# Turning head with two three-jaw grippers for gantry loaders

## Who and why
- Builders and refitters of gantry-loaded lathes, who buy through automation dealers.
- One gripper faces level into the chuck while the other hangs down over the part store. Turning the head swaps them, so a finished part leaves and a blank enters in one stop.
- Customers fit their own fingers and service the head with hand tools.

## What it must do
- Grip blanks of 135 mm and the same parts finished to 125 mm, from outside. Open fingers clear the blank by at least 2 mm all round.
- Carry 8.3 kg in each gripper, with the centre of mass up to 50 mm from the part's inner face.
- Hold an oily part (friction 0.1) with a safety of 1.5, and keep hold if the air supply fails.
- Push the part against the chuck with at least 20 N as the fingers let go.
- Turn at 180 degrees/s. Each end position can be trimmed by 1 degree either way.
- Signal both end positions. A "part gripped" signal can be added later.
- Run one swap a minute, two shifts, among chips and coolant.

## Limits
- 20 kg without parts.
- Hanging fingertips at most 425 mm below the ram's face.
- Everything that turns stays within 260 mm of the turning axis, when empty.
- No loose hoses or cables on the turning part, where chips would catch them.

## What it fits
- Ram face: six M10 screws in two rows 65 mm apart, 50 mm pitch, reaching 15 mm into the head. Depending on the loader, a 30 mm boss, 4 mm high, or two 8 mm pins, 74 mm apart and 7 mm long, centre it.
- Supply: air at 6 bar in 6 mm hoses; 24 V DC for signals.

## Making and price
- 100 heads a year.
- A premium product: reliability sells it, but cost still counts.
- We are a small machine shop. The volume can't repay casting dies; one small, simple tool is acceptable.

## Design

## One turn that swaps level and down

One rotation can exchange a level and a hanging gripper only if its axis bisects them. So the axis lies at 45 degrees and the head makes half a turn.

The grippers' seats lie 73.5 mm from the point where all axes cross, 147.5 mm below the ram's face. The fingertips are 163 mm from the seat, so they hang 147.5 + 73.5 + 163 = 384 mm down. The widest sweep is at the back of a fingertip: (73.5 + 160 + 93) × sin 45° = 231 mm.

The jaw rails start 122 mm from the crossing point and reach 125.5 mm sideways. Two single rails pointing at the carrier's front ridge would therefore collide. One gripper points one jaw that way, the other points two.

| Choice | Taken | Alternative | Why it loses |
|---|---|---|---|
| Turning axis | 45 degrees, half turn | Level crosswise axis, quarter turn | Brings one gripper level but sends the other upward, away from the store |
| Turning drive | Air vane | Rack and pinion | A 15 mm pinion radius needs 47 mm of stroke and a 57 mm piston for 23 N m; rack, stroke, pistons and caps exceed the 123 mm housing width |
| Jaw drive | Wedge at 40 degrees | Wedge at 20 degrees | More force, but 12 mm of piston travel moves the jaw only 4.4 mm; the parts need 5 mm plus clearance |
| Air to grippers | Drilled ways and a rotary union | Looped hoses | Hoses would swing among the chips |

## Turning one full gripper

The empty grippers nearly balance. The worst case is one part aboard at mid-turn, its centre up to 207 mm from the crossing point: 81 N × 0.207 m × sin² 45° = 8.4 N m. Reaching 180 degrees/s in 0.3 s takes about 0.3 kg m² × 10.5 rad/s² = 3.2 N m. Together that is 11.6 N m.

The vane works in a 96 mm bore, 54 mm long, round a 44.8 mm hub. At 6 bar it gives 0.6 N/mm² × 25.6 × 54 × 35.2 mm = 29.2 N m. I estimate 6 N m of seal friction, which leaves 23.

The air loads the bearings more than the weight does. At mid-turn the side force is 0.6 × 54 × 70 mm = 2.3 kN. About 1.7 kN of it falls on the upper 6805 bearing, and the hanging load can add 0.3 kN. Its static rating is about 2.6 kN, so this is the tighter bearing. The lower 61908 is lightly loaded.

Vane and fixed divider carry the same moulded two-lip seal. The end cover seats on metal, because a gasket across the chamber's edge would open a leak over both.

## Stopping at the chuck

A steel dog meets a shock absorber 82.5 mm from the axis. With both grippers full, motion brings 2.4 J and the drive adds 23 / 0.0825 × 0.008 = 2.2 J, against a 10 J rating. The absorbers' M12 × 1 threads trim the ends: one turn is 0.7 degrees. Two inductive switches on the fixed stop blocks see the dog.

## Air through the turning joint

Five O-rings in the housing part four channels round the shaft. The shaft's ports lie in ramped dips, so no ring rubs over a hole's edge. The air continues through neck, carrier and gripper base. A pilot-operated check valve sits under each gripper, beyond hose and union, and traps the closing air.

## Gripping an oily part

The 84 mm piston, less its 20 mm stem, pulls 3,137 N; about 90 N goes to its seals. The wedge turns 12 mm of travel into 10 mm at each jaw. Without friction the three jaws would press with 3,050 / tan 40° = 3,635 N. I allow a third for hooks and guides, leaving 2,450 N.

At friction 0.1 this holds 245 N against 81 N of weight and 39 N from the fully pressed pusher star: a safety of 2.0.

Each finger pushes its jaw outward with 817 N, high above the guide. The jaw is therefore one hardened piece from hook to finger pad, with a keel below and two hardened gibs above its tail.

The sprung star presses the part off the gripper with 3 × 9 = 27 N when out and 3 × 13 = 39 N when pressed in.

## Cut from stock, with one mould

| Pieces | Material | Process | What it asks of the shape |
|---|---|---|---|
| Housing, end cover, carrier, stop blocks, vane, divider, switch holders | 6061 | Milled | Pockets with cutter radii |
| Neck, gripper base | 6061 | Turned, drilled; base also milled | Round outlines |
| Gripper body | 7075 | Turned, milled | Guides open outward |
| Piston | 7075 | Turned | One off-centre pin hole |
| Fingers | 7075 | Milled | Straight flutes |
| Shaft | 42CrMo4 | Turned, milled, ground | Ground hub and journal |
| Stop dog | 42CrMo4 | Milled | Open slots for screw heads |
| Wedge, base jaws, gibs | 16MnCr5 | Machined, case hardened, ground | Run-out for the wheel |
| Vane seals | Nitrile | Moulded | Mould parts between the lips |
| Cover seal | Nitrile | Cut from sheet | Flat |
| Hub seals | PTFE | Turned | Lead-in cone |
| Seal plates, guide covers, centre plates, stars | Stainless 304 | Laser cut | Flat |
| Pusher pins | Stainless 303 | Turned | Groove for a snap ring |
| Pusher springs | Spring steel | Coiled | Closed ends |
| Grease pipes | Stainless 304 | Sawn tube | Plain ends |

Bearings, O-rings, bushes, switches, absorbers, check valves, fittings, oilers, screws and dowels are bought.

## Building and servicing

1. Fit seals to the housing, lower in shaft and vane, then add the lower bearing and its circlip.
2. Screw in the divider and close the cover.
3. Add neck, carrier and dog, then stops, switches and fittings.
4. Build each gripper: gibs, jaws, wedge, piston, base.
5. Insert the check valves, bolt on the grippers, and fit stars and fingers.

Open both grippers before shutting off the air, or the check valves keep them clamped under pressure. To remove a gripper, pick three snap rings out of the star, lift it off and undo three M6 screws. A finger comes off with one M8 screw. Hoses and switch leads stay on the fixed housing and stop blocks.

The swivel's bearings are pressed in, so a drawing tool is to come with the head, though it isn't modelled yet: an M8 rod and nut, a bridge, claws and discs. The claws reach through the upper bearing into a slot 5 mm deep across the shaft's end; the 0.5 mm that clears its inner ring would keep them out. Beside the slot the floor stays that close, as a stop for the ring. An M8 thread in the slot's floor lets the rod draw a new bearing in, or lift the shaft out of the lower one. Through the empty housing, the rod then draws the lower bearing out and in. The three M6 threads in the shaft's foot pull the shaft back down into it. I estimate up to 4 kN for the tightest fit, so the nut takes about 0.2 × 4,000 N × 0.008 m = 6.4 N m, which a hand key gives.

## Check against the brief

| Target | Verdict |
|---|---|
| 125 to 135 mm, 2 mm clearance | Met: 2.5 mm clearance on the blank, 2.6 mm of jaw travel left on the finished part |
| 8.3 kg at 180 degrees/s | To be tested: 11.6 N m needed, about 23 available; air flow unproven |
| Safety of 1.5 on grip | To be tested: 2.0 calculated; gripping near the fingertips adds guide friction |
| Hold without supply | To be tested: depends on leakage behind the check valve |
| 20 N push | Met: 27 N at least |
| 1 degree trim | Met: needs 1.4 mm of thread |
| End signals | To be tested: the dog's flat top covers only about half of each switch's face, and less when trimmed inward. The blocks' arms must reach further, to put the switches over its middle |
| Later gripped signal | Missed in part: holders and sensing recesses are there, but the cable would hang on the turning head. Housing and carrier need places for inductive couplers that pass power and signal at the end positions, and covered grooves for the leads |
| Duty, chips and coolant | To be tested: about 960 swaps a day; the wear of seals and guides has to be worked out first |
| 20 kg | To be checked with the brake: about 17.9 kg, summed from the pieces' volumes, without it |
| 425 mm down, 260 mm sweep | Met: 384 and 231 mm |
| No loose lines | Met as delivered |
| Ram face and supply | Met: six M10 threads 15 mm deep, rows 65 mm apart, 50 mm pitch; recess 30 mm wide, 4.5 mm deep; 8 mm hole and slot 74 mm apart, at least 8 mm deep; 6 mm hose fittings, 24 V switches |
| Hand-tool service | Met for fingers and grippers; to be tested for the swivel's bearings, where the drawing tool needs about 6.4 N m on its nut |
| Tooling | Met: one rubber mould |
| Price | Not costed: parts and shop hours must be priced for 100 heads a year before release |

These weak spots are still open:

- **No brake.** If air fails in mid-turn, 8.4 N m of load can overcome the seals' friction and the head may sink. The shaft needs a spring-applied, air-released brake that stops and holds this load without the seals' help; its size and place have to be worked out, within the 2.1 kg left.
- **Open guide middles.** Chips can fall in behind the rails and must be blown out. The windows in the guide covers have to be closed.
- **Wedge lips.** I estimate 400 MPa at their roots, so they need a fatigue sum and a fatigue test.
- **Piston pin hole.** Its edge is loaded in every cycle, so it is kept free of anodising. How long it lasts must still be calculated.

I haven't yet put the brake, the coupler places, the longer switch arms or the closed guide covers into the model that follows. I won't release the head without them.

design.py (build123d, millimetres) builds the pieces and their assembly, and ends with product, the parts list, where each made piece names the folder of its shop programs. Its other words: bodies: what moves as one, the first standing still; joins: how the copies of a body hold; joints: a tree, each at 0 in the pose drawn; flexible: thin and springy; stops: copies that meet at the end of a range; loops: pins that close a linkage; followers: pushed along until they touch; springs: their two ends; order: each copy with the way it comes from, and how far; show: about six seconds of the product at work; stands: false if it is held, hung or bolted down; mounted: what a wall, door or bench holds; along: threaded on before the wire is fixed; part_of: the larger machine; carries: the load of its use; yearly: how many are made in a year; spec: the ratings, loads, sizes and flows of such a product; drives: what moves each axis; tools: tool points with their payload; harnesses: wires and cables with their ends, holds and runs, cut to length. Part 1 of 3:

FILE: design.py
"""45 degree air swivel head with two three-jaw wedge grippers: the hand of a gantry loader."""
import math
from typing import NamedTuple

from build123d import *


# ---- Swivel unit. Its z is the swivel axis, from the point where the gripper axes cross; y points to the back.
TILT = 45
MOUNT_RISE, MOUNT_BACK = 147.5, 6  # middle of the mounting face from the crossing point
SWING = 180
WIDTH = 123
SIDE = WIDTH / 2
HOUSING_FOOT, HOUSING_TOP = 17.5, 140
HOUSING_BACK, BACK_R = 68, 50
NOSE, NOSE_R = 45, 12
MOUNT_PITCH_X, MOUNT_PITCH_Y, MOUNT_PIN_X = 50, 65, 37
MOUNT_RECESS_D, MOUNT_RECESS_DEPTH = 30, 4.5
MOUNT_SLOT, MOUNT_PIN_D, MOUNT_SLOT_DEPTH = 11, 8, 8
RIB_DROP, RIB_FIELD, RIB_ANGLE, RIB_W = 42, (93.5, 68.5), 40, 10.5
RIB_POCKET_R, RIB_POCKET_DEPTH, RIB_BEVEL = 6, 5, 2
NOSE_POCKET_TOP, NOSE_POCKET_FRONT, NOSE_POCKET_Y = 21, 25.5, -57
NOSE_POCKET_R, POCKET_BEVEL = 10, 3
NOSE_POCKET_DEPTH = 40
LABEL_AT, LABEL_SIZE, LABEL_R, LABEL_DEPTH = (-29, 101), (26, 33), 3.5, 0.6
COVER_RIM, COVER_FRONT, COVER_CORNER = 1.5, -67.5, 3.5
COVER_T, GASKET_T, GASKET_GAP, COVER_PINS = 9, 1, 0.8, [(22, 54), (-22, -54)]  # the cover seats on metal and squeezes the gasket 20% in its groove
GASKET_D, GASKET_BAND, GASKET_GROOVE = 104, (2.6, 7.8), (4, 8.4)  # mean diameter; width, and diameter of the eyes round the side screws
COVER_SCREWS = [(0, -58), (0, 60), *[(s * x, y) for s in (1, -1) for x, y in ((53, -58), (53, -4), (42, 45))]]
CHAMBER_D, CHAMBER_FLOOR, CHAMBER_TOP, CHAMBER_LEAD = 96, 77, HOUSING_TOP - COVER_T, 0.3
CHAMBER_MID, CHAMBER_H, LEDGE = (CHAMBER_FLOOR + CHAMBER_TOP) / 2, CHAMBER_TOP - CHAMBER_FLOOR, CHAMBER_TOP
HUB_D, HUB_PLAY, SHAFT_FOOT = 45, 0.2, 17  # only bearings and seals touch the shaft
MAIN_BEARING, MAIN_BEARING_Z = (40, 62, 12), 24  # 61908: bore, outside, width
TOP_BEARING, TOP_BEARING_Z = (25, 37, 7), 128.5  # 6805, in the shaft's end and on a stub of the cover
SHOULDER_Z, SHAFT_D, SHAFT_TOP = MAIN_BEARING_Z + MAIN_BEARING[2], HUB_D - HUB_PLAY, TOP_BEARING_Z + TOP_BEARING[2]
JOURNAL_D, MAIN_SEAT_D = MAIN_BEARING[0] + 0.01, MAIN_BEARING[1] - 0.02  # k5, N7
STUB_D, TOP_SEAT_D = TOP_BEARING[0] - 0.01, TOP_BEARING[1] - 0.02  # g6, N7
MAIN_RELIEF, TOP_RELIEF, TOP_FLOAT = (56, 1), (33, 0.5), 0.5  # rooms that clear the inner rings and the shaft's end
CLAW_SLOT = (12, 10, 5)  # for a puller's claws under the top bearing: width, end centres from the axis, depth; the floor beside it stops the inner ring
CIRCLIP_T, CIRCLIP_GROOVE_D, CIRCLIP_GROOVE_W = 2, 65, 2.15  # DIN 472 62 x 2
CIRCLIP_Z = MAIN_BEARING_Z - CIRCLIP_T
CORD, GROOVE_W, GROOVE_DEPTH = 2, 2.7, 1.65  # radial O-rings, squeezed 17%
UNION_GROOVE_D = SHAFT_D + 3.55  # O-rings in which the shaft turns are squeezed 11%
UNION_PITCH, CHANNEL_W, CHANNEL_D = 7.5, 2.8, 56  # four-way rotary air union in the housing's bore
UNION_SEALS = [39.8 + UNION_PITCH * k for k in range(5)]
CHANNELS = [z + UNION_PITCH / 2 for z in UNION_SEALS[:-1]]
DIP_D, DIP_W, DIP_RAMP = 44.1, 3.1, 1  # the shaft's ports lie in ramped dips, so that their edges pass the seals untouched
HUB_SEAL_D, HUB_NOSE_D, HUB_NOSE_H = 48, 47, 1.2  # PTFE rings, flush with floor and cover, close the gap round the hub
HUB_SEAL_H, HUB_GROOVE_D, HUB_GROOVE_DOWN = HUB_NOSE_H + GROOVE_W, HUB_SEAL_D + 2 * GROOVE_DEPTH, HUB_NOSE_H + GROOVE_W / 2
HUB_LEAD, HUB_LEAD_ANGLE, HUB_LEAD_R = 1, 20, 0.3  # each PTFE ring enters its O-ring by a cone with rounded edges
AIR_R = 12  # circle of the four air ways
AIR_WAYS = [(0, -AIR_R), (-AIR_R, 0), (0, AIR_R), (AIR_R, 0)]  # open 1, close 1, open 2, close 2
PORT_SEAT = (8.5, 1.15)  # for an O-ring 5 x 1.5
UNION_PORT_X, VANE_PORT_X, SPOT_FACE = 9, 12, (14.5, 0.8)
UNION_SLANT, UNION_PORT_END, UNION_PORT_L = 10, 25.5, 45  # the union's ports rise outward, so that the dog passes under their fittings
FITTING_H, HOSE_STUB = 19, 40
VANE_ROOT, VANE_T, VANE_GAP, VANE_CORNER = 18, 12, 0.4, 7
SEAL_H, GLAND_W, GLAND_DEPTH = 3.4, 4, 3  # two-lipped frame seals on vane and divider, as wide as their glands and squeezed 12%
LIP_R, LIP_HOLLOW, FLANK_HOLLOW = 0.6, (1.5, 0.75), (1.1, 0.7)  # hollows: radius, depth
SEAL_HOLE, SEAL_PLATE_T, SEAL_PLATE_GAP = 4.3, 2, 0.5
SEAL_MID, SEAL_SPAN, SEAL_SCREW_Z = (CHAMBER_D + SHAFT_D) / 4, (CHAMBER_D - SHAFT_D) / 2, 19
VANE_SCREWS = [(GLAND_W / 2 + VANE_T / 2, 10.5 * k) for k in (-1, 0, 1)]
DIVIDER = [(22.9, GLAND_W / 2), (47.5, GLAND_W / 2), (47, 8), (19, 41), (9, 31), (22.9, 13)]
DIVIDER_SCREWS, DIVIDER_PIN = [(29, 18.5), (19, 30.5)], (42, 7)
NECK_D, NECK_H, NECK_BEVEL = 122, 17, 0.7
NECK_HUB_D, SPIGOT_D, SPIGOT_H, SPIGOT_LEAD = 47, 60, 3, 0.8
NECK_ROOM = 0.15  # under the main bearing's inner ring, so that the neck always seats on the shaft's end and its O-rings
NECK_SCREWS, NECK_PIN = [(10, 10), (-10, 10), (-10, -10)], (10, -10)
SEAT, SEAT_TOP, SEAT_R = 73.5, 65, 36
CARRIER_WALL, CARRIER_RIB, CARRIER_ROOF, CARRIER_POCKET_R = 13, 20, 22, 7
CARRIER_POCKET_DEPTH = 42
CARRIER_SCREWS, CARRIER_PIN = [(x, y) for x in (-28, 28) for y in (-35, 35)], (0, 45)
VALVE_BORES, VALVE_LEAD, PILOT_Z = [(14, 13.5), (12, 21)], 1, -58  # stepped seat of each gripper's check valve: diameter, depth
VALVE_RINGS, VALVE_GROOVE = (-3.2, -18), (1.2, 2)  # its O-rings' places, and their grooves' depth and width
VALVE_ROOM = 0.1  # over the valve, so that the gripper always seats on the carrier
BLOCK_OUT, BLOCK_FRONT, BLOCK_LEG, BLOCK_BACK = 94.5, -50, -28, -3
BLOCK_ARM, BLOCK_TOP, BLOCK_BEVEL = 54.5, 72, 1.5
BLOCK_BROW_R, BLOCK_THROAT_R, BLOCK_FOOT_R, BLOCK_BACK_R = 7, 6.5, 8, 12
BLOCK_SCREWS, BLOCK_PIN = [(-40.5, 44), (-40.5, 62)], (-40.5, 27)
STOP_X, STOP_Z, ABSORBER_L = 82.5, 28, 51
ABSORBER_STROKE, PLUNGER_D, PLUNGER_L = 8, 6, 16
SWITCH_Y, SWITCH_THREAD, SWITCH_CAP, SWITCH_LEAD = -15, 60.5, 7, 67
DOG_W, DOG_IN, DOG_FOOT, DOG_TOP, DOG_R, DOG_THROAT_R = 34, 75, -19, 43.5, 8, 6.5
DOG_SCREW_Y, DOG_SLOT_W, DOG_SLOT_DEPTH, DOG_BEVEL = 9.5, 14, 8.5, 0.6
DOG_SCREWS = [(s * DOG_SCREW_Y, DOG_FOOT / 2) for s in (-1, 1)]  # their heads lie in the slots
SLEEVE = (8.4, 12, 8)  # a centring sleeve round each dog screw takes the blow: bore, outside, length
SWITCH_FACE = DOG_TOP + 2  # half the switch's range

# ---- Gripper. Its z is the gripper's axis, from the seat; x runs along the first jaw. The jaws stand open.
JAW_ANGLES = (0, 120, 240)
BODY_D, BASE_T, DECK, BODY_TOP, EDGE = 116, 7, 46.5, 70.5, 0.5
GUIDE_W, GUIDE_END, GUIDE_FOOT, GUIDE_CORNER, GUIDE_ROOT_R = 52, 75, 36.5, 3, 5.5
WEB_FLAT, WEB_R = 36, 8.5
BOLT_R, NOTCH_W, NOTCH_Z = 50.5, 17, 37.5
BOLT_SEAT_Z = 20
PORT_Z, PORT_ANGLE, PORT_FACE = 21.5, 15.5, (13, 1)
DECK_BEVEL, DECK_BEVEL_ARC = 0.4, 58
GUIDE_LABEL_AT, GUIDE_LABEL = (51.5, 58), (38.5, 13.5)
BASE_NOTCH_W, BASE_NOTCH_R = 8.5, 54
BORE_D, BORE_TOP, STROKE, WEDGE_ANGLE = 84, 33, 12, 40
MOUTH_D, MOUTH_TOP, MOUTH_LEAD = 85, 13, 1.4  # the piston's ring passes the air slot in a wider mouth and enters by a 20 degree cone
JAW_STROKE = STROKE * math.tan(math.radians(WEDGE_ANGLE))
PISTON_H, BOSS_D, BOSS_H, PISTON_GROOVE = 9, 32, 0.5, (78.8, 3.8)
PISTON_FOOT = BORE_TOP - PISTON_H
PISTON_SEAL_Z = PISTON_FOOT + (PISTON_H - BOSS_H) / 2
BASE_TOP = PISTON_FOOT - STROKE
BASE_SEAL_Z, ROD_SEAL_Z, BASE_SLOT_W = 9.1, 36, 5
RISER_X, RISER_Y, SCALLOP_D, SCALLOP_AT, SCALLOP_H = 45.4, 14.5, 22, 37.5, 2  # air ways in the wall and their cuts into the bore
OPEN_RISER, CLOSE_RISERS = (-RISER_X, -RISER_Y), [(RISER_X, -RISER_Y), (-RISER_X, RISER_Y)]
STEM_D, STEM_FOOT, WELL_D, WELL_FLOOR, WEDGE_FOOT, WEDGE_TOP = 20, 31, 42, 39, 51.5, 69
HOOK_START, HOOK_T, HOOK_W, HOOK_NECK, HOOK_NOSE, HOOK_TOP = 6, 4.6, 14, 8, 14.6, 65
RELIEF_D, RELIEF_L = 5, 24  # a hole along each flank of a T-slot rounds the root of its lip and lets the wheel run out
KEY_PIN_AT, JAW_SWITCH_AT = (-7, 0), (61, 0)
PLAY, SIDE_PLAY, FREE_PLAY = 0.05, 0.1, 0.25  # on each sliding face, and on faces that only pass
ROUND_PLAY = 0.08  # on a diameter
SLOT_FLOOR, GIB_FOOT, GIB_H, GIB_BACK, GIB_BEVEL = 48.5, 55, 9.5, 15.6, 3
GIB_START, GIB_CUTTER, GIB_FIT = 23, 25, 0.08  # the plated gib slips into the hard anodised groove
TONGUE_BACK, TONGUE_ROOT, TONGUE_TIP, GIB_SCREW = 22.1, 40, 28, (12, 17.9)  # each gib's tongue lies in a closed pocket, 8 deep in the wall
RAIL_W, RAIL_WAIST, RAIL_START, RAIL_END, RAIL_TOP = 28, 19, 67, 125.5, 69.4
GIB_IN, GIB_MID = RAIL_WAIST / 2 + FREE_PLAY, (GIB_START + GUIDE_END) / 2
JAW_FOOT, FLANGE_TOP, WAIST_TOP = SLOT_FLOOR + PLAY, GIB_FOOT - PLAY, GIB_FOOT + GIB_H - GIB_BEVEL
TAIL_START, TAIL_TOP, TAIL_R, WEB_KNEE, WEB_LOW, WEB_END, WEB_BLEND = 32.5, 55.5, 3.2, 24, 58, 42, 8.2
KEEL_FLOOR, KEEL_END, KEEL_RUN_OUT, KEEL_R = 42.5, 76, 84, 10  # a keel under the tail carries the jaw's bending
KEEL_FOOT = KEEL_FLOOR + FREE_PLAY
PIPE_Z, PIPE_D, PIPE_CHANNEL = 53.5, 4.5, 5
PIPE_WALL, PIPE_START, PIPE_END, OILER, OILER_X = 0.75, 34, 72, (6, 7), 101  # grease way from the jaw's end to its hook
RAIL_GROOVE_W, RAIL_GROOVE_H, RAIL_GROOVE_END = 8, 9, 105.5
PAD_START, PAD_END, PAD_TOP, CROSS_SLOT_X, CROSS_SLOT = 89, 127.5, 75, 109.5, (8, 2.5)
FINGER_W, FINGER_L, FINGER_IN, FINGER_OUT, FINGER_BACK_R = 20, 88, 70, 93, 70
FOOT_END, FOOT_H, FOOT_BEVEL, HEEL_BEVEL, FACE_BEVEL, TIP_BEVELS = 128.5, 29.5, 5, 1, 3.2, (2, 3)
FLUTES, FLUTE_FIRST, FLUTE_PITCH, FLUTE_D, FLUTE_DEPTH = 10, 27.5, 6, 5, 1.4
FINGER_SCREW_X, FINGER_PIN_X = 100.5, 113
FINGER_GRIP = 10  # foot left under the screw's head
FINGER_TIP = PAD_TOP + FINGER_L
SHEET_T, SHEET_W, WINDOW_W, WINDOW_START = 1, 30, 18, 36.5
SHEET_BEVEL = 0.2  # breaks the cut edges that a hand meets
SHEET_HOLE_D, SHEET_HOLE_R = 5.5, 16  # for the screws that hold the sheet on the mill; the centre plate covers them
PLATE_T, PLATE_EDGE, PLATE_EAR, PLATE_BAY, PLATE_BEVEL = 3, 25, 29, 29, 0.4
PLATE_SCREW = (23.5, 19.3)
STAR_Z, STAR_T, STAR_TIP, STAR_ARM, STAR_HUB, STAR_HOLE_R = 79.5, 4, 56.5, 18, 18, 44
PUSHER_R, PIN_D, PIN_END, RING_WELL, RING_WELL_BEVEL = 28.5, 10, 8, (12, 1.7), 0.75  # the snap ring lies open to a pick
SNAP_WIRE, SNAP_GROOVE = 0.8, (7.2, 0.5)  # groove of DIN 7993 A8: root, radius
BUSH_D, BUSH_L, COLLAR, PIN_BORE = 12, 25, (11.5, 2), 6.5  # long enough for a push on one tip of the star
SPRING_D, SPRING_WIRE, SPRING_COILS, SPRING_FITTED, SPRING_FREE = 6, 0.7, 24, 30, 43  # inside the pin
PUSHER_TRAVEL = STAR_Z - BODY_TOP - PLATE_T
COLLAR_TOP = BODY_TOP - BUSH_L
PIN_FOOT = COLLAR_TOP - COLLAR[1]
SPRING_FOOT = PIN_FOOT - PUSHER_TRAVEL - SIDE_PLAY  # the pin stands on this floor while its ring is pushed on
SPRING_TOP = SPRING_FOOT + SPRING_FITTED
HOLDER_W, HOLDER_OUT, HOLDER_FOOT, HOLDER_SCREW_Y, HOLDER_SCREW_Z = 33, 68, 20, 10.5, 26

COARSE = {4: 0.7, 5: 0.8, 6: 1, 8: 1.25, 10: 1.5}
DRILL_POINT = 140
TIGHT, SLIP = -0.02, 0.02  # a dowel's hole in the piece that keeps it, and in the piece that comes off
STANDING = (Align.CENTER, Align.CENTER, Align.MIN)
OUTWARD = (Align.MIN, Align.CENTER)


# ---- Faces that features stand on; each plane's z points out of the metal.
def turned_by(point, angle):
    return tuple(Vector(*point).rotate(Axis.Z, angle))[:2]


def threefold(*points, start=0):
    return [turned_by(p, start + a) for a in JAW_ANGLES for p in points]


def above(z):
    return Plane.XY.offset(z)


def beside(x):
    return Plane.YZ.offset(x)


UP, REAR = Vector(0, 0, 1).rotate(Axis.X, TILT), Vector(0, 1, 0).rotate(Axis.X, TILT)
MOUNT_FACE = Plane(UP * MOUNT_RISE + REAR * MOUNT_BACK, (1, 0, 0), UP)
RIB_FACE = Plane(MOUNT_FACE.origin - REAR * NOSE - UP * RIB_DROP, (1, 0, 0), -REAR)
BACK_FACE = Plane((0, HOUSING_BACK, 0), (-1, 0, 0), (0, 1, 0))
UNION_FACE = Plane((0, UNION_PORT_END, 0), (-1, 0, 0), Vector(0, 1, 0).rotate(Axis.X, UNION_SLANT)).offset(UNION_PORT_L)
SEATS = [Plane(-REAR * SEAT, -UP, -REAR), Plane(-UP * SEAT, REAR, -UP)]
VANE_PLACE, DIVIDER_PLACE = Location((0, 0, CHAMBER_MID), (0, 0, 180)), Location((0, 0, CHAMBER_MID), (0, 0, 90))
HUB_FACES = [Pos(0, 0, CHAMBER_FLOOR), Location((0, 0, CHAMBER_TOP), (180, 0, 0))]
VALVE_PLACES = [seat.location * Pos(*riser) for seat, riser in zip(SEATS, CLOSE_RISERS)]
SEAL_FACE = Plane.XZ.offset(-GLAND_W / 2)
SLOPE = Plane((HOOK_START, 0, WEDGE_TOP), Vector(0, 0, -1).rotate(Axis.Y, -WEDGE_ANGLE), Vector(1, 0, 0).rotate(Axis.Y, -WEDGE_ANGLE))
JAW_TURNS = [Rot(0, 0, a) for a in JAW_ANGLES]
RELIEF_FACES = [Plane(turn * Plane(SLOPE.origin, -SLOPE.y_dir, -SLOPE.x_dir).offset(1).location) for turn in JAW_TURNS]
PORT_FACES = [Plane(Rot(0, 0, 180 + s * PORT_ANGLE) * beside(BODY_D / 2).location) for s in (1, -1)]
LABEL_FACES = [Plane(turn * Plane((GUIDE_LABEL_AT[0], s * GUIDE_W / 2, GUIDE_LABEL_AT[1]), (1, 0, 0), (0, s, 0)).location) for turn, s in zip(JAW_TURNS[1:], (1, -1))]


# ---- Holes
class Holes(NamedTuple):
    """Like holes in one face: drill and depth; tap (size, depth); reamed depth; flat counterbore (size, depth); 90 degree mouth.
    lead: the depth of a 60 degree mouth on a bored seat. behind: they enter from the plane's other side."""
    face: Plane
    at: list
    d: float
    depth: float
    tap: tuple = None
    ream: float = 0
    sink: tuple = None
    mouth: float = 0
    lead: float = 0
    behind: bool = False

    def places(self, down=0):
        """Each hole's place, so far under its mouth, with z out of the hole."""
        return [self.face.location * Pos(*p) * Rot(180 * self.behind, 0, 0) * Pos(0, 0, -down) for p in self.at]

    def seats(self):
        return self.places(self.sink[1] if self.sink else 0)

    @property
    def drill(self):
        return round(self.d - 0.2, 1) if self.ream else self.d


def tapped(face, at, size, depth, drilled=None, mouth=0.3, **more):
    pitch = COARSE[size]
    return Holes(face, at, round(size - pitch + 0.01, 1), drilled or depth + 2 * pitch, tap=(size, depth), mouth=mouth, **more)


def reamed(face, at, size, depth, mouth=0.3, **more):
    return Holes(face, at, size, depth + 1, ream=depth, mouth=mouth, **more)


def slanted(start, end, size):
    """A hole from point to point, by a flat drill."""
    return Holes(Plane(start, (start - end).cross(Vector(0, 1, 0)), start - end), [(0, 0)], 0, 0, sink=(size, (start - end).length))


BOLTS, PUSHERS = threefold((BOLT_R, 0), start=60), threefold((PUSHER_R, 0), start=60)
GRIPPER_PINS, BASE_SCREWS = [(0, BOLT_R), (0, -BOLT_R)], threefold((47.5, 0), start=15)
PLATE_SCREWS = threefold(PLATE_SCREW, (PLATE_SCREW[0], -PLATE_SCREW[1]))
SEAL_SCREWS = [(SEAL_MID, s * SEAL_SCREW_Z) for s in (1, -1)]
HOLDER_SCREWS = [(s * HOLDER_SCREW_Y, HOLDER_SCREW_Z) for s in (1, -1)]

MOUNT_TAPS = tapped(MOUNT_FACE, [(k * MOUNT_PITCH_X, s * MOUNT_PITCH_Y / 2) for s in (1, -1) for k in (-1, 0, 1)], 10, 15, mouth=1)
MOUNT_PIN_HOLE = reamed(MOUNT_FACE, [(-MOUNT_PIN_X, 0)], MOUNT_PIN_D, 10, mouth=EDGE)
COVER_TAPS = tapped(above(LEDGE), COVER_SCREWS, 5, 12.5)
LEDGE_PIN_HOLES, COVER_PIN_HOLES = reamed(above(LEDGE), COVER_PINS, 5 + TIGHT, 8), reamed(above(CHAMBER_TOP), COVER_PINS, 5 + SLIP, 5.3, behind=True)
BLOCK_TAPS = [tapped(beside(s * SIDE), BLOCK_SCREWS, 8, 16, behind=s < 0) for s in (1, -1)]
BLOCK_PIN_HOLES = [reamed(beside(s * SIDE), [BLOCK_PIN], 6 + TIGHT, 9, behind=s < 0) for s in (1, -1)]
UNION_PORTS = tapped(UNION_FACE, [(UNION_PORT_X * (-1) ** k, *turned_by((z, 0), UNION_SLANT)) for k, z in enumerate(CHANNELS)], 5, 12,
                     drilled=UNION_PORT_L, sink=(SPOT_FACE[0], 3.6), mouth=0)
VANE_PORTS = tapped(BACK_FACE, [(s * VANE_PORT_X, CHAMBER_MID) for s in (1, -1)], 5, 9, drilled=23, sink=SPOT_FACE, mouth=0)
DIVIDER_TAPS = tapped(above(CHAMBER_FLOOR), [turned_by(p, 90) for p in DIVIDER_SCREWS], 6, 12)
FLOOR_PIN_HOLE = reamed(above(CHAMBER_FLOOR), [turned_by(DIVIDER_PIN, 90)], 5 + TIGHT, 7)
COVER_HOLES = Holes(above(HOUSING_TOP), COVER_SCREWS, 5.5, COVER_T + 0.5)
SHAFT_TAPS = tapped(above(SHAFT_FOOT), NECK_SCREWS, 6, 12, behind=True)
SHAFT_PIN_HOLE = reamed(above(SHAFT_FOOT), [NECK_PIN], 6 + SLIP, 9, behind=True)
SHAFT_DRAW_TAP = tapped(above(TOP_BEARING_Z - CLAW_SLOT[2]), [(0, 0)], 8, 12)  # for the tool that draws the top bearing in and the shaft out
SHAFT_WAYS = [Holes(above(SHAFT_FOOT), [p], 5, z - SHAFT_FOOT + 2, behind=True) for p, z in zip(AIR_WAYS, CHANNELS)]
SHAFT_CROSS_WAYS = [Holes(Plane(Vector(*p) * (DIP_D / 2 / AIR_R) + (0, 0, z), (0, 0, 1), (*p, 0)), [(0, 0)], 3, 10) for p, z in zip(AIR_WAYS, CHANNELS)]
VANE_TAPS = tapped(Plane(VANE_PLACE * beside(VANE_ROOT).location), VANE_SCREWS, 5, 9.5)
VANE_HOLES = Holes(beside(CHAMBER_D / 2), VANE_SCREWS, 5.5, 31, sink=(9, 18))
SEAL_TAPS = tapped(SEAL_FACE.offset(GLAND_W), SEAL_SCREWS, 4, 9.2)
NECK_WAYS = Holes(above(SHAFT_FOOT), AIR_WAYS, 5, SHAFT_FOOT + SPIGOT_H + 1, sink=PORT_SEAT)
NECK_HOLES = Holes(above(-SPIGOT_H), NECK_SCREWS, 6.6, SHAFT_FOOT + SPIGOT_H + 1, sink=(10.5, 10), behind=True)
NECK_PIN_HOLE = reamed(above(SHAFT_FOOT), [NECK_PIN], 6 + TIGHT, 9)
NECK_TAPS = tapped(above(0), CARRIER_SCREWS, 8, NECK_H + 3, behind=True)
NECK_CLOCK_HOLE = reamed(above(0), [CARRIER_PIN], 6 + SLIP, 9, behind=True)
CARRIER_HOLES = Holes(above(0), CARRIER_SCREWS, 9, CARRIER_ROOF + 1, mouth=0.3)
CARRIER_ACCESS = Holes(above(-SEAT * math.sqrt(2)), CARRIER_SCREWS, 14, 68, behind=True)  # for the key, under the grippers
CARRIER_PIN_HOLE = reamed(above(0), [CARRIER_PIN], 6 + TIGHT, 9)
CARRIER_WAYS = [Holes(above(-SPIGOT_H), AIR_WAYS[k::2], 5.2, deep - SPIGOT_H, sink=PORT_SEAT) for k, deep in enumerate((2 - PILOT_Z, RISER_X * math.sqrt(2)))]
SEAT_HOLES = [[tapped(seat, BOLTS, 6, 11.5), reamed(seat, GRIPPER_PINS, 5 + SLIP, 9),
               Holes(seat, [(0, 0)], 5, SEAT - AIR_R * math.sqrt(2) + 1.5), Holes(seat, [riser], 6, SEAT - RISER_X + 2)]
              for seat, riser in zip(SEATS, CLOSE_RISERS)]
VALVE_SEATS = [[Holes(seat.offset(-start), [riser], 0, 0, sink=(d, end - start + room), lead=VALVE_LEAD)
                for (d, end), start, room in zip(VALVE_BORES, (0, VALVE_BORES[0][1]), (0, VALVE_ROOM))]
               for seat, riser in zip(SEATS, CLOSE_RISERS)]
PILOT_WAYS = [slanted(place.position, Vector(*p, PILOT_Z), 4) for place, p in zip(VALVE_PLACES, AIR_WAYS[::2])]  # from each valve to the way that opens
DOG_TAPS = tapped(beside(SIDE - SLEEVE[2] / 2), DOG_SCREWS, 8, 18.5)
CARRIER_SLEEVE_SEATS = Holes(beside(SIDE), DOG_SCREWS, 0, 0, sink=(SLEEVE[1] + TIGHT, SLEEVE[2] / 2), lead=EDGE)
DOG_SLEEVE_SEATS = Holes(beside(SIDE), DOG_SCREWS, 0, 0, sink=(SLEEVE[1] + SLIP, SLEEVE[2] / 2 + EDGE), lead=EDGE, behind=True)
DOG_HOLES = Holes(beside(BLOCK_OUT - DOG_SLOT_DEPTH), DOG_SCREWS, 8.5, 25.5)
BLOCK_HOLES = Holes(beside(BLOCK_OUT), BLOCK_SCREWS, 9, 34, sink=(14, 11))
BLOCK_PIN_HOLE = reamed(beside(SIDE), [BLOCK_PIN], 6 + SLIP, 9, behind=True)
ABSORBER_TAP = Holes(Plane.XZ.offset(-BLOCK_FRONT), [(STOP_X, STOP_Z)], 11, 27, tap=(12, 25, 1), mouth=0.3)
LOCK_TAP = tapped(beside(BLOCK_OUT), [(BLOCK_PIN[0], STOP_Z)], 5, 8.5)
SWITCH_TAP = Holes(above(BLOCK_TOP), [(STOP_X, SWITCH_Y)], 11, 22, tap=(12, 20, 1), mouth=0.3)
BOLT_HOLES = Holes(above(NOTCH_Z), BOLTS, 6.6, NOTCH_Z - BASE_T + 1, sink=(10.5, NOTCH_Z - BOLT_SEAT_Z))
BODY_TAPS = tapped(above(BASE_T), BASE_SCREWS, 5, 10.5, behind=True)
BODY_PIN_HOLES = reamed(above(BASE_T), GRIPPER_PINS, 5 + TIGHT, 10, behind=True)
RISERS = [Holes(above(BASE_T), at, 3, top - BASE_T, behind=True) for at, top in (([OPEN_RISER], PORT_Z + 3), (CLOSE_RISERS, BORE_TOP + 0.5))]
SIDE_PORTS = [tapped(face.offset(-PORT_FACE[1]), [(0, PORT_Z)], 5, 8, drilled=13, mouth=0.9) for face in PORT_FACES]
HOLDER_TAPS = [tapped(Plane(turn * beside(BODY_D / 2).location), HOLDER_SCREWS, 5, 8.5, mouth=0) for turn in JAW_TURNS]
PLATE_TAPS = tapped(above(BODY_TOP), PLATE_SCREWS, 4, 8.5)
BASE_HOLES = [Holes(above(0), BASE_SCREWS, 5.5, BASE_T + 1, mouth=2.95, behind=True), Holes(above(0), BOLTS, 6.6, BASE_T + 1, behind=True),
              Holes(above(0), GRIPPER_PINS, 5.2, BASE_T + 1, behind=True), Holes(above(0), [(0, 0), *CLOSE_RISERS], 4, BASE_T + 1, sink=PORT_SEAT, behind=True)]
BASE_SEATS = Holes(above(BASE_T), [OPEN_RISER, *CLOSE_RISERS], 0, 0, sink=PORT_SEAT)
BASE_WELL = Holes(above(BASE_TOP), [(0, 0)], 0, 0, sink=(14, 8))  # for the piston screw's head
PISTON_PIN_HOLE = Holes(above(STEM_FOOT), [KEY_PIN_AT], 2, 4.3)
STEM_HOLES = [tapped(above(STEM_FOOT), [(0, 0)], 6, 14, behind=True), Holes(above(STEM_FOOT), [KEY_PIN_AT], 2, 6.5, behind=True)]
SLOT_RELIEFS = [Holes(face, [(s * (HOOK_W / 2 + SIDE_PLAY), HOOK_T / 2) for s in (1, -1)], 0, 0, sink=(RELIEF_D, RELIEF_L)) for face in RELIEF_FACES]
GIB_SCREW_HOLES = Holes(above(GUIDE_FOOT), threefold(*[(GIB_MID + GIB_SCREW[0], s * GIB_SCREW[1]) for s in (1, -1)]), 4.5, GIB_FOOT - GUIDE_FOOT + 0.5,
                        sink=(7.5, 4.5), behind=True)
GIB_TAPS = tapped(above(GIB_H), [(s * GIB_SCREW[0], GIB_SCREW[1]) for s in (1, -1)], 4, GIB_H + 2)  # one for either side of the guide
PIPE_HOLE = Holes(beside(HOOK_NOSE), [(0, PIPE_Z)], PIPE_D + PLAY, PIPE_END - HOOK_NOSE, sink=(5, 7), behind=True)
OILER_HOLE = Holes(beside(RAIL_GROOVE_END), [(0, PIPE_Z)], OILER[0] + TIGHT, RAIL_GROOVE_END - PIPE_END, ream=RAIL_GROOVE_END - OILER_X + OILER[1])
PAD_HOLES = [tapped(above(PAD_TOP), [(FINGER_SCREW_X, 0)], 8, 12), reamed(above(PAD_TOP), [(FINGER_PIN_X, 0)], 5 + TIGHT, 11, mouth=0)]
FINGER_HOLES = [Holes(above(PAD_TOP + FOOT_H), [(FINGER_SCREW_X, 0)], 8.5, FOOT_H + 1, sink=(14, FOOT_H - FINGER_GRIP)),
                reamed(above(PAD_TOP), [(FINGER_PIN_X, 0)], 5 + SLIP, FOOT_H + 1, behind=True)]
PLATE_HOLES = Holes(above(BODY_TOP + PLATE_T), PLATE_SCREWS, 4.5, PLATE_T + 1, mouth=2.25)
STAR_HOLES = [Holes(above(STAR_Z + STAR_T), PUSHERS, PIN_END + SIDE_PLAY, STAR_T + 1, sink=RING_WELL, mouth=RING_WELL_BEVEL),
              Holes(above(STAR_Z + STAR_T), threefold((STAR_HOLE_R, 0), start=60), 6.6, STAR_T + 1, mouth=1)]
HOLDER_HOLES = Holes(beside(HOLDER_OUT), HOLDER_SCREWS, 5.5, 13, sink=(9.5, 5.2))
HOLDER_CLAMP_TAP = tapped(beside(HOLDER_OUT), [(0, HOLDER_SCREW_Z)], 4, 12, mouth=EDGE)
HOLDER_BORE = Holes(above(GUIDE_FOOT), [JAW_SWITCH_AT], 4.1, GUIDE_FOOT - HOLDER_FOOT + 1)  # for an optional 4 mm inductive switch
SWITCH_WAYS = Holes(above(KEEL_FLOOR), threefold(JAW_SWITCH_AT), 4.5, KEEL_FLOOR - GUIDE_FOOT + 0.5)  # it looks through the guide's floor
# It finds a recess when the jaw is open or shut on nothing, and steel between them when a part is gripped
SWITCH_FLAGS = Holes(above(KEEL_FOOT), [(JAW_SWITCH_AT[0] + run, 0) for run in (-1, round(JAW_STROKE) + 1)], 0, 0, sink=(6, 1.3), behind=True)


# ---- Features
def half_section(points):
    """The sketch of a turned piece, from (diameter, z) corners."""
    with BuildSketch(Plane.XZ) as section:
        with BuildLine():
            Polyline(*[(d / 2, z) for d, z in points], close=True)
        make_face()
    return section.sketch


def outline(*corners):
    """A flat outline through (x, y) or (x, y, radius) corners."""
    points = [c[:2] for c in corners]
    clockwise = sum(a[0] * b[1] - a[1] * b[0] for a, b in zip(points, points[1:] + points[:1])) < 0
    with BuildSketch() as flat:
        Polygon(*(points[::-1] if clockwise else points), align=None)
        for x, y, radius in (c for c in corners if len(c) == 3):
            fillet(flat.vertices().sort_by_distance((x, y, 0))[0], radius)
    return flat.sketch


def disc(d, at=(0, 0)):
    with BuildSketch() as flat:
        with Locations(at):
            Circle(d / 2)
    return flat.sketch


def panel(size, radius, at=(0, 0)):
    with BuildSketch() as flat:
        with Locations(at):
            RectangleRounded(*size, radius)
    return flat.sketch


def slots(width, start, end, angles=(0,)):
    """Radial slots with round ends, their centres from start to end."""
    with BuildSketch() as flat:
        with Locations(*[Rot(0, 0, a) * Pos((start + end) / 2, 0) for a in angles]):
            SlotCenterToCenter(end - start, width)
    return flat.sketch


def arms(width, length, start=0):
    with BuildSketch() as flat:
        with PolarLocations(0, 3, start):
            Rectangle(length, width, align=OUTWARD)
    return flat.sketch


def slab(flat, plane, height, bevel=0, both=False):
    """The outline raised from the plane, with its far edge or both bevelled."""
    with BuildPart() as block:
        extrude(plane * flat, amount=abs(height), dir=plane.z_dir * math.copysign(1, height))
        if bevel:
            ends = block.faces().filter_by(plane).sort_by(Axis(plane.origin, plane.z_dir * height))
            chamfer([e for f in (ends if both else ends[-1:]) for e in f.edges()], bevel)
    return block.part


def pocket_room(flat, plane, depth, bevel):
    """The room of one pocket with a bevelled mouth."""
    blank = slab(panel((500, 500), 1), Plane.XY, -depth)
    with BuildPart() as wall:
        add(blank)
        add(slab(flat, Plane.XY, -depth), mode=Mode.SUBTRACT)
        mouth = min(wall.faces().filter_by(Plane.XY), key=lambda f: abs(f.center().Z))
        chamfer(mouth.inner_wires()[0].edges(), bevel)
    return plane * (blank - wall.part)


def pocket(flat, plane, depth, bevel=0):
    """Sinks the outline into the piece being built; a negative depth goes along the plane's z."""
    for face in flat.faces():
        add(pocket_room(face, plane, depth, bevel) if bevel else slab(face, plane, -depth), mode=Mode.SUBTRACT)


def hole_room(h):
    steps = [s[:2] for s in (h.sink, h.tap, h.ream and (h.d, h.ream), h.d and (h.drill, h.depth)) if s]
    flare = h.mouth + h.lead * math.tan(math.radians(30))
    points = [(0, 0), (steps[0][0] + 2 * flare, 0)] + [(steps[0][0], -h.mouth - h.lead)] * bool(flare)
    for k, (d, depth) in enumerate(steps):
        points += [(d, -steps[k - 1][1])] * bool(k) + [(d, -depth)]
    points.append((0, points[-1][1] - h.drill / 2 / math.tan(math.radians(DRILL_POINT / 2))))
    with BuildPart() as room:
        revolve(half_section(points), Axis.Z)
    return room.part


def drill(*groups):
    """Puts the holes into the piece being built."""
    for holes in groups:
        room = hole_room(holes)
        add([place * room for place in holes.places()], mode=Mode.SUBTRACT)


def groove(d, root, z, width=GROOVE_W, ramp=0):
    return [(d, z - width / 2 - ramp), (root, z - width / 2), (root, z + width / 2), (d, z + width / 2 + ramp)]


# ---- Swivel unit
def housing_side():
    nose = MOUNT_FACE.from_local_coords((0, -NOSE))
    return outline((nose.Y + nose.Z - HOUSING_FOOT, HOUSING_FOOT), (HOUSING_BACK, HOUSING_FOOT), (HOUSING_BACK, HOUSING_TOP),
                   (nose.Y - nose.Z + HOUSING_TOP, HOUSING_TOP), (nose.Y, nose.Z))


def cover_outline(play=0):
    rim = COVER_RIM + play
    x, back = SIDE - rim, HOUSING_BACK - rim
    return outline((-x, COVER_FRONT + play, COVER_CORNER), (x, COVER_FRONT + play, COVER_CORNER), (x, back, BACK_R - rim), (-x, back, BACK_R - rim))


GASKET_EYES = [at for at in COVER_SCREWS if math.hypot(*at) < (GASKET_D + GASKET_GROOVE[0]) / 2]


def gasket_outline(width, eye):
    """A ring round the chamber, with an eye at each screw that stands in its way."""
    with BuildSketch() as ring:
        Circle((GASKET_D + width) / 2)
        Circle((GASKET_D - width) / 2, mode=Mode.SUBTRACT)
        with Locations(*GASKET_EYES):
            Circle(eye / 2)
    return ring.sketch


def rib_pockets():
    with BuildSketch() as field:
        Rectangle(*RIB_FIELD)
        for angle in (RIB_ANGLE, -RIB_ANGLE):
            Rectangle(2 * WIDTH, RIB_W, rotation=angle, mode=Mode.SUBTRACT)
        fillet(field.vertices(), RIB_POCKET_R)
    return field.sketch


def nose_pocket():
    corner = MOUNT_FACE.from_local_coords((0, -NOSE_POCKET_FRONT, -NOSE_POCKET_TOP))
    half = NOSE_POCKET_Y - corner.Y
    return outline((corner.Y, corner.Z, NOSE_POCKET_R), *[(NOSE_POCKET_Y, corner.Z + s * half, NOSE_POCKET_R) for s in (-1, 1)])


def mount_slot():
    run = (MOUNT_SLOT - MOUNT_PIN_D) / 2
    return slots(MOUNT_PIN_D, MOUNT_PIN_X - run, MOUNT_PIN_X + run)


def hub_seal_room():
    """The undercut groove that holds a hub seal, under the chamber's face at z = 0."""
    return make_round([(0, -HUB_SEAL_H), (HUB_GROOVE_D, -HUB_SEAL_H), (HUB_GROOVE_D, -HUB_NOSE_H), (HUB_NOSE_D, -HUB_NOSE_H), (HUB_NOSE_D, 0), (0, 0)])


UNION_GROOVES = sorted([(z, UNION_GROOVE_D, GROOVE_W) for z in UNION_SEALS] + [(z, CHANNEL_D, CHANNEL_W) for z in CHANNELS])


def make_housing():
    seat, relief = MAIN_SEAT_D, SHOULDER_Z + MAIN_RELIEF[1]
    with BuildPart() as housing:
        add(slab(housing_side(), beside(-SIDE), WIDTH))
        fillet(housing.edges().filter_by(Axis.Z), BACK_R)
        fillet(housing.edges().filter_by(Axis((0, 0, 0), UP)), NOSE_R)
        pocket(rib_pockets(), RIB_FACE, RIB_POCKET_DEPTH, RIB_BEVEL)
        pocket(disc(MOUNT_RECESS_D), MOUNT_FACE, MOUNT_RECESS_DEPTH, EDGE)
        pocket(mount_slot(), MOUNT_FACE, MOUNT_SLOT_DEPTH, EDGE)
        for s in (1, -1):
            pocket(nose_pocket(), beside(s * SIDE), s * NOSE_POCKET_DEPTH, POCKET_BEVEL)
        pocket(panel(LABEL_SIZE, LABEL_R, LABEL_AT), beside(SIDE), LABEL_DEPTH)
        pocket(cover_outline(), above(HOUSING_TOP), HOUSING_TOP - LEDGE)
        pocket(gasket_outline(*GASKET_GROOVE), above(LEDGE), GASKET_GAP)
        # Bearing seat, union bore and vane chamber
        revolve(half_section([
            (0, HOUSING_FOOT), (seat + 2, HOUSING_FOOT), (seat, HOUSING_FOOT + 1),
            *groove(seat, CIRCLIP_GROOVE_D, CIRCLIP_Z + CIRCLIP_GROOVE_W / 2, CIRCLIP_GROOVE_W),
            (seat, SHOULDER_Z), (MAIN_RELIEF[0], SHOULDER_Z), (MAIN_RELIEF[0], relief), (HUB_D, relief),
            *[p for z, root, width in UNION_GROOVES for p in groove(HUB_D, root, z, width)], (HUB_D, CHAMBER_FLOOR), (CHAMBER_D, CHAMBER_FLOOR),
            (CHAMBER_D, LEDGE - CHAMBER_LEAD), (CHAMBER_D + 2 * CHAMBER_LEAD, LEDGE), (0, LEDGE)]), Axis.Z, mode=Mode.SUBTRACT)
        add(HUB_FACES[0] * hub_seal_room(), mode=Mode.SUBTRACT)
        drill(MOUNT_TAPS, MOUNT_PIN_HOLE, COVER_TAPS, LEDGE_PIN_HOLES, *BLOCK_TAPS, *BLOCK_PIN_HOLES, UNION_PORTS, VANE_PORTS, DIVIDER_TAPS, FLOOR_PIN_HOLE)
    return housing.part


COVER_ROOF = SHAFT_TOP + TOP_FLOAT


def make_end_cover():
    with BuildPart() as cover:
        add(slab(cover_outline(2 * SIDE_PLAY), above(CHAMBER_TOP), COVER_T, 0.3))
        # Its flat face closes the chamber; in it, the room for the shaft's end, the hub seal's groove and the bearing's stub
        pocket(disc(HUB_D), above(CHAMBER_TOP), CHAMBER_TOP - COVER_ROOF)
        add(HUB_FACES[1] * hub_seal_room(), mode=Mode.SUBTRACT)
        add(slab(disc(STUB_D), above(COVER_ROOF), TOP_BEARING_Z - COVER_ROOF, EDGE))
        drill(COVER_HOLES, COVER_PIN_HOLES)
    return cover.part


def make_cover_seal():  # it spreads in its groove; the land inside it keeps it off the vane, and lets no air over vane or divider
    with BuildPart() as gasket:
        with BuildSketch():
            add(gasket_outline(*GASKET_BAND))
            with Locations(*GASKET_EYES):
                Circle(COVER_HOLES.d / 2, mode=Mode.SUBTRACT)
        extrude(amount=GASKET_T)
    return gasket.part


HUB_SEAL_CONE = [(HUB_SEAL_D - 2 * HUB_LEAD * math.tan(math.radians(HUB_LEAD_ANGLE)), -HUB_SEAL_H), (HUB_SEAL_D, HUB_LEAD - HUB_SEAL_H)]
HUB_SEAL_RIM = [(HUB_SEAL_D, -HUB_NOSE_H), (HUB_NOSE_D + ROUND_PLAY, -HUB_NOSE_H), (HUB_NOSE_D + ROUND_PLAY, 0)]


def make_hub_seal():  # folded into its groove; its nose is tight in the groove's lip, and an O-ring presses it on the shaft
    with BuildPart() as seal:
        revolve(half_section([(SHAFT_D, -HUB_SEAL_H), *HUB_SEAL_CONE, *HUB_SEAL_RIM, (SHAFT_D, 0)]), Axis.Z)
        fillet(seal.faces().filter_by(GeomType.CONE).edges().filter_by(GeomType.CIRCLE), HUB_LEAD_R)
    return seal.part


def vane_side(gap):
    half = CHAMBER_H / 2 - gap
    return outline((VANE_ROOT, -half, VANE_CORNER), (CHAMBER_D / 2, -half), (CHAMBER_D / 2, half), (VANE_ROOT, half, VANE_CORNER))


SHAFT_LOWER = [(JOURNAL_D - 1.6, SHAFT_FOOT), (JOURNAL_D, SHAFT_FOOT + 0.8), (JOURNAL_D, SHOULDER_Z), (SHAFT_D - 1.4, SHOULDER_Z), (SHAFT_D, SHOULDER_Z + 2)]
SHAFT_DIPS = [p for z in CHANNELS for p in groove(SHAFT_D, DIP_D, z, DIP_W, DIP_RAMP)]
SHAFT_UPPER = [(SHAFT_D, SHAFT_TOP - 1.4), (SHAFT_D - 1, SHAFT_TOP)]
SHAFT_BORE = [(TOP_SEAT_D + 2 * EDGE, SHAFT_TOP), (TOP_SEAT_D, SHAFT_TOP - EDGE), (TOP_SEAT_D, TOP_BEARING_Z),
              (TOP_RELIEF[0], TOP_BEARING_Z), (TOP_RELIEF[0], TOP_BEARING_Z - TOP_RELIEF[1])]


def make_shaft():  # both ends of its hub enter the seals by 20 degree cones
    with BuildPart() as shaft:
        revolve(half_section([(0, SHAFT_FOOT), *SHAFT_LOWER, *SHAFT_DIPS, *SHAFT_UPPER, *SHAFT_BORE, (0, SHAFT_BORE[-1][1])]), Axis.Z)
        pocket(vane_side(VANE_GAP - PLAY), Plane(VANE_PLACE * SEAL_FACE.location), HUB_D / 2)
        pocket(slots(CLAW_SLOT[0], -CLAW_SLOT[1], CLAW_SLOT[1], (90,)), above(TOP_BEARING_Z), CLAW_SLOT[2])
        drill(SHAFT_TAPS, SHAFT_PIN_HOLE, SHAFT_DRAW_TAP, *SHAFT_WAYS, *SHAFT_CROSS_WAYS, VANE_TAPS)
    return shaft.part


def chamber_section(inset):
    """The chamber's section from hub to bore and floor to cover, less a margin all round."""
    with BuildSketch() as section:
        with Locations((SEAL_MID, 0)):
            Rectangle(SEAL_SPAN - 2 * inset, CHAMBER_H - 2 * inset)
    return section.sketch


def make_vane():
    with BuildPart() as vane:
        add(slab(vane_side(VANE_GAP), SEAL_FACE, -VANE_T))
        Cylinder(CHAMBER_D / 2 - VANE_GAP, CHAMBER_H, mode=Mode.INTERSECT)
        add(slab(chamber_section(GLAND_DEPTH), SEAL_FACE, GLAND_W))
        drill(VANE_HOLES, SEAL_TAPS)
    return vane.part


DIVIDER_HOLES = Holes(above(CHAMBER_H / 2 - VANE_GAP), DIVIDER_SCREWS, 6.6, CHAMBER_H + 1, sink=(10.5, 14 - VANE_GAP))
DIVIDER_PIN_HOLE = reamed(above(-CHAMBER_H / 2), [DIVIDER_PIN], 5 + SLIP, 7, behind=True)


def make_divider():
    with BuildPart() as divider:
        add(slab(outline(*DIVIDER[:-1], (*DIVIDER[-1], 9)), above(-CHAMBER_H / 2), CHAMBER_H - VANE_GAP))
        add(slab(chamber_section(GLAND_DEPTH), SEAL_FACE, GLAND_W))
        drill(DIVIDER_HOLES, DIVIDER_PIN_HOLE, SEAL_TAPS)
    return divider.part


def lip_section():
    """The vane seal's section about its middle: x toward the lips, y across the gland."""
    with BuildSketch() as section:
        RectangleRounded(SEAL_H, GLAND_W, LIP_R)
        with Locations((SEAL_H / 2 + LIP_HOLLOW[0] - LIP_HOLLOW[1], 0)):
            Circle(LIP_HOLLOW[0], mode=Mode.SUBTRACT)
        with Locations(*[(0, s * (GLAND_W / 2 + FLANK_HOLLOW[0] - FLANK_HOLLOW[1])) for s in (1, -1)]):
            Circle(FLANK_HOLLOW[0], mode=Mode.SUBTRACT)
    return section.sketch


def make_vane_seal():  # a moulded frame round the boss; its two lips wipe hub, floor, bore and cover, and their mitres fill the corners
    inset = GLAND_DEPTH - SEAL_H / 2
    inner, outer, half = SHAFT_D / 2 + inset, CHAMBER_D / 2 - inset, CHAMBER_H / 2 - inset
    with BuildPart() as seal:
        with BuildLine() as path:
            Polyline((outer, 0), (outer, half), (inner, half), (inner, -half), (outer, -half), close=True)
        sweep(Pos(outer, 0) * (Plane.XZ * lip_section()), path.wire(), transition=Transition.RIGHT)
    return seal.part


def make_seal_plate():  # screwed down on the boss, it closes the seal's groove
    with BuildPart() as plate:
        with BuildSketch():
            add(chamber_section(SEAL_PLATE_GAP))
            with Locations(*SEAL_SCREWS):
                Circle(SEAL_HOLE / 2, mode=Mode.SUBTRACT)
        extrude(amount=SEAL_PLATE_T)
    return plate.part


NECK_TOP = MAIN_BEARING_Z - NECK_ROOM
NECK_LOWER = [(SPIGOT_D - PLAY - 1, PLAY - SPIGOT_H), (SPIGOT_D - PLAY, PLAY - SPIGOT_H + EDGE), (SPIGOT_D - PLAY, 0), (NECK_D - 2 * NECK_BEVEL, 0), (NECK_D, NECK_BEVEL)]
NECK_UPPER = [(NECK_D, NECK_H - EDGE), (NECK_D - 2 * EDGE, NECK_H), (NECK_HUB_D, NECK_H), (NECK_HUB_D, NECK_TOP - EDGE), (NECK_HUB_D - 2 * EDGE, NECK_TOP)]
NECK_BORE = [(JOURNAL_D + 1.03, NECK_TOP), (JOURNAL_D + 0.03, NECK_TOP - EDGE), (JOURNAL_D + 0.03, SHAFT_FOOT)]  # F7 on the bearing's journal


def make_neck():
    with BuildPart() as neck:
        revolve(half_section([(0, PLAY - SPIGOT_H), *NECK_LOWER, *NECK_UPPER, *NECK_BORE, (0, SHAFT_FOOT)]), Axis.Z)
        drill(NECK_WAYS, NECK_HOLES, NECK_PIN_HOLE, NECK_TAPS, NECK_CLOCK_HOLE)
    return neck.part


def carrier_side():
    brow = SEATS[0].from_local_coords((-SEAT_TOP, 0))
    return outline((0, -SEAT * math.sqrt(2)), (-brow.Y, brow.Z), (brow.Z - brow.Y, 0), (brow.Y - brow.Z, 0), (brow.Y, brow.Z))


def seat_outline(toward_ridge):
    top, ridge = -toward_ridge * SEAT_TOP, toward_ridge * 2 * SEAT
    return outline((top, -SIDE, SEAT_R), (ridge, -SIDE), (ridge, SIDE), (top, SIDE, SEAT_R))


def carrier_pockets():
    span, rib, r = (SEAT - CARRIER_WALL) * math.sqrt(2), CARRIER_RIB / 2, CARRIER_POCKET_R
    with BuildSketch() as pair:
        for s in (1, -1):
            add(outline((s * rib, -CARRIER_ROOF, r), (s * rib, rib - span, r), (s * (span - CARRIER_ROOF), -CARRIER_ROOF, r)))
    return pair.sketch

def make_carrier():
    with BuildPart() as carrier:
        add(slab(carrier_side(), beside(-SIDE), WIDTH))
        for seat, toward_ridge in zip(SEATS, (1, -1)):
            add(slab(seat_outline(toward_ridge), seat.offset(1), -2 * SEAT), mode=Mode.INTERSECT)
        for s in (1, -1):
            pocket(carrier_pockets(), beside(s * SIDE), s * CARRIER_POCKET_DEPTH, POCKET_BEVEL)
        pocket(disc(SPIGOT_D), above(0), SPIGOT_H, SPIGOT_LEAD)
        drill(CARRIER_HOLES, CARRIER_ACCESS, CARRIER_PIN_HOLE, *CARRIER_WAYS, *SEAT_HOLES[0], *SEAT_HOLES[1], DOG_TAPS, CARRIER_SLEEVE_SEATS)
        drill(*VALVE_SEATS[0], *VALVE_SEATS[1], *PILOT_WAYS)
    return carrier.part


def block_side():
    return outline((BLOCK_FRONT, HOUSING_FOOT), (BLOCK_LEG, HOUSING_FOOT), (BLOCK_LEG, BLOCK_ARM, BLOCK_THROAT_R), (BLOCK_BACK, BLOCK_ARM),
                   (BLOCK_BACK, BLOCK_TOP), (BLOCK_FRONT, BLOCK_TOP, BLOCK_BROW_R))


def block_front():
    return outline((0, HOUSING_FOOT), (BLOCK_OUT, HOUSING_FOOT, BLOCK_FOOT_R), (BLOCK_OUT, HOUSING_TOP), (0, HOUSING_TOP))


def make_right_stop_block():
    with BuildPart() as block:
        add(slab(block_side(), beside(SIDE), BLOCK_OUT - SIDE, BLOCK_BEVEL))
        add(slab(block_front(), Plane.XZ, -BLOCK_FRONT, BLOCK_BEVEL), mode=Mode.INTERSECT)
        plan = outline((0, -WIDTH), (BLOCK_OUT, -WIDTH), (BLOCK_OUT, BLOCK_BACK, BLOCK_BACK_R), (0, BLOCK_BACK))
        add(slab(plan, Plane.XY, HOUSING_TOP), mode=Mode.INTERSECT)
        drill(BLOCK_HOLES, BLOCK_PIN_HOLE, ABSORBER_TAP, LOCK_TAP, SWITCH_TAP)
    return block.part


def make_left_stop_block():
    with BuildPart() as block:
        mirror(make_right_stop_block(), Plane.YZ)
    return block.part


def dog_front():
    return outline((SIDE, DOG_FOOT), (BLOCK_OUT, DOG_FOOT), (BLOCK_OUT, DOG_TOP), (DOG_IN, DOG_TOP), (DOG_IN, 0, DOG_THROAT_R), (SIDE, 0))


def dog_plan():
    return outline((0, -DOG_W / 2), (BLOCK_OUT, -DOG_W / 2, DOG_R), (BLOCK_OUT, DOG_W / 2, DOG_R), (0, DOG_W / 2))


def dog_slots():
    return beside(BLOCK_OUT) * Pos(0, DOG_FOOT / 2) * slots(DOG_SLOT_W, DOG_SCREW_Y, DOG_W, (0, 180))


def make_stop_dog():
    with BuildPart() as dog:
        add(slab(dog_front(), Plane.XZ.offset(-DOG_W / 2), DOG_W, DOG_BEVEL, both=True))
        add(slab(dog_plan(), above(DOG_FOOT), DOG_TOP - DOG_FOOT, BLOCK_BEVEL, both=True), mode=Mode.INTERSECT)
        extrude(dog_slots(), amount=DOG_SLOT_DEPTH, dir=(-1, 0, 0), mode=Mode.SUBTRACT)
        drill(DOG_HOLES, DOG_SLEEVE_SEATS)
    return dog.part


# ---- Gripper
def at_radius(flat, low, high):
    return flat.vertices().filter_by(lambda v: low < math.hypot(v.X, v.Y) < high)


def guide_outline():
    with BuildSketch() as guides:
        add(arms(GUIDE_W, GUIDE_END))
        RegularPolygon(WEB_FLAT, 6, major_radius=False, rotation=30)
        fillet(at_radius(guides, 0, BODY_D / 2), WEB_R)
        fillet(at_radius(guides, GUIDE_END, BODY_D), GUIDE_CORNER)
    return guides.sketch


def deck_outline():
    with BuildSketch() as deck:
        add(arms(GUIDE_W, GUIDE_END))
        Circle(BODY_D / 2)
        fillet(at_radius(deck, 0, GUIDE_END), GUIDE_ROOT_R)
        fillet(at_radius(deck, GUIDE_END, BODY_D), GUIDE_CORNER)
    return deck.sketch


def bolt_notches():
    return slots(NOTCH_W, BOLT_R, BODY_D / 2 + NOTCH_W / 2, [a + 60 for a in JAW_ANGLES])


def gib_grooves():
    start, r = GIB_START - GIB_CUTTER / 2, GIB_CUTTER / 2
    with BuildSketch() as grooves:
        add(outline((start, -GIB_BACK, r), (BODY_D, -GIB_BACK), (BODY_D, GIB_BACK), (start, GIB_BACK, r)))
        add(panel((2 * GIB_SCREW[0] + GIB_CUTTER, 2 * TONGUE_BACK), r, (GIB_MID, 0)))
    return grooves.sketch


def keel_grooves():
    return arms(HOOK_W + 2 * EDGE, BODY_D)


SCALLOPS = [(tuple(Vector(*p).normalized() * SCALLOP_AT)[:2], top - SCALLOP_H) for p, top in [(OPEN_RISER, MOUTH_TOP), *[(p, BORE_TOP) for p in CLOSE_RISERS]]]
CYLINDER_BORE = [(MOUTH_D + 1.1, BASE_T), (MOUTH_D, BASE_T + MOUTH_LEAD), (MOUTH_D, MOUTH_TOP), (BORE_D, MOUTH_TOP + MOUTH_LEAD),
                 (BORE_D, BORE_TOP), (STEM_D + 0.6, BORE_TOP), (STEM_D, BORE_TOP + 0.3)]
WEDGE_WELL = [(STEM_D, WELL_FLOOR - EDGE), (STEM_D + 2 * EDGE, WELL_FLOOR), (WELL_D, WELL_FLOOR), (WELL_D, BODY_TOP - EDGE), (WELL_D + 2 * EDGE, BODY_TOP)]


def make_gripper_body():
    with BuildPart() as body:
        add(slab(disc(BODY_D), above(BASE_T), GUIDE_FOOT - BASE_T))
        add(slab(deck_outline(), above(GUIDE_FOOT), DECK - GUIDE_FOOT))
        add(slab(guide_outline(), above(DECK), BODY_TOP - DECK, EDGE))
        pocket(bolt_notches(), above(DECK), DECK - NOTCH_Z, DECK_BEVEL)
        rim = half_section([(BODY_D - 2 * DECK_BEVEL, DECK), (BODY_D + 2 * DECK_BEVEL, DECK - 2 * DECK_BEVEL), (BODY_D + 2 * DECK_BEVEL, DECK)])
        for angle in JAW_ANGLES:
            revolve(Rot(0, 0, angle + 60 - DECK_BEVEL_ARC / 2) * rim, Axis.Z, DECK_BEVEL_ARC, mode=Mode.SUBTRACT)
        pocket(arms(RAIL_W + 2 * SIDE_PLAY, BODY_D), above(BODY_TOP), BODY_TOP - SLOT_FLOOR)
        pocket(keel_grooves(), above(SLOT_FLOOR), SLOT_FLOOR - KEEL_FLOOR)
        pocket(arms(SHEET_W + 4 * SIDE_PLAY, BODY_D), above(BODY_TOP), SHEET_T)
        for turn in JAW_TURNS:
            pocket(turn * gib_grooves(), above(GIB_FOOT + GIB_H), GIB_H)
        # Cylinder, stem bore with its seal groove, and the wedge's well
        revolve(half_section([(0, BASE_T), *CYLINDER_BORE, *groove(STEM_D, STEM_D + 2 * GROOVE_DEPTH, ROD_SEAL_Z), *WEDGE_WELL, (0, BODY_TOP)]), Axis.Z, mode=Mode.SUBTRACT)
        for at, z in SCALLOPS:
            pocket(disc(SCALLOP_D, at), above(z), -SCALLOP_H)
        for at in PUSHERS:
            pocket(disc(BUSH_D, at), above(BODY_TOP), BODY_TOP - SPRING_FOOT, 0.3)
        for face in LABEL_FACES:
            pocket(panel(GUIDE_LABEL, LABEL_R), face, LABEL_DEPTH)
        for face in PORT_FACES:
            pocket(disc(PORT_FACE[0], (0, PORT_Z)), face, PORT_FACE[1])
        drill(BOLT_HOLES, BODY_TAPS, BODY_PIN_HOLES, *RISERS, *SIDE_PORTS, *HOLDER_TAPS, SWITCH_WAYS, PLATE_TAPS, GIB_SCREW_HOLES)
    return body.part


PLUG_D = MOUTH_D - ROUND_PLAY
BASE_RIM = [(BODY_D, BASE_T - 0.3), (BODY_D - 0.6, BASE_T), (PLUG_D, BASE_T)]
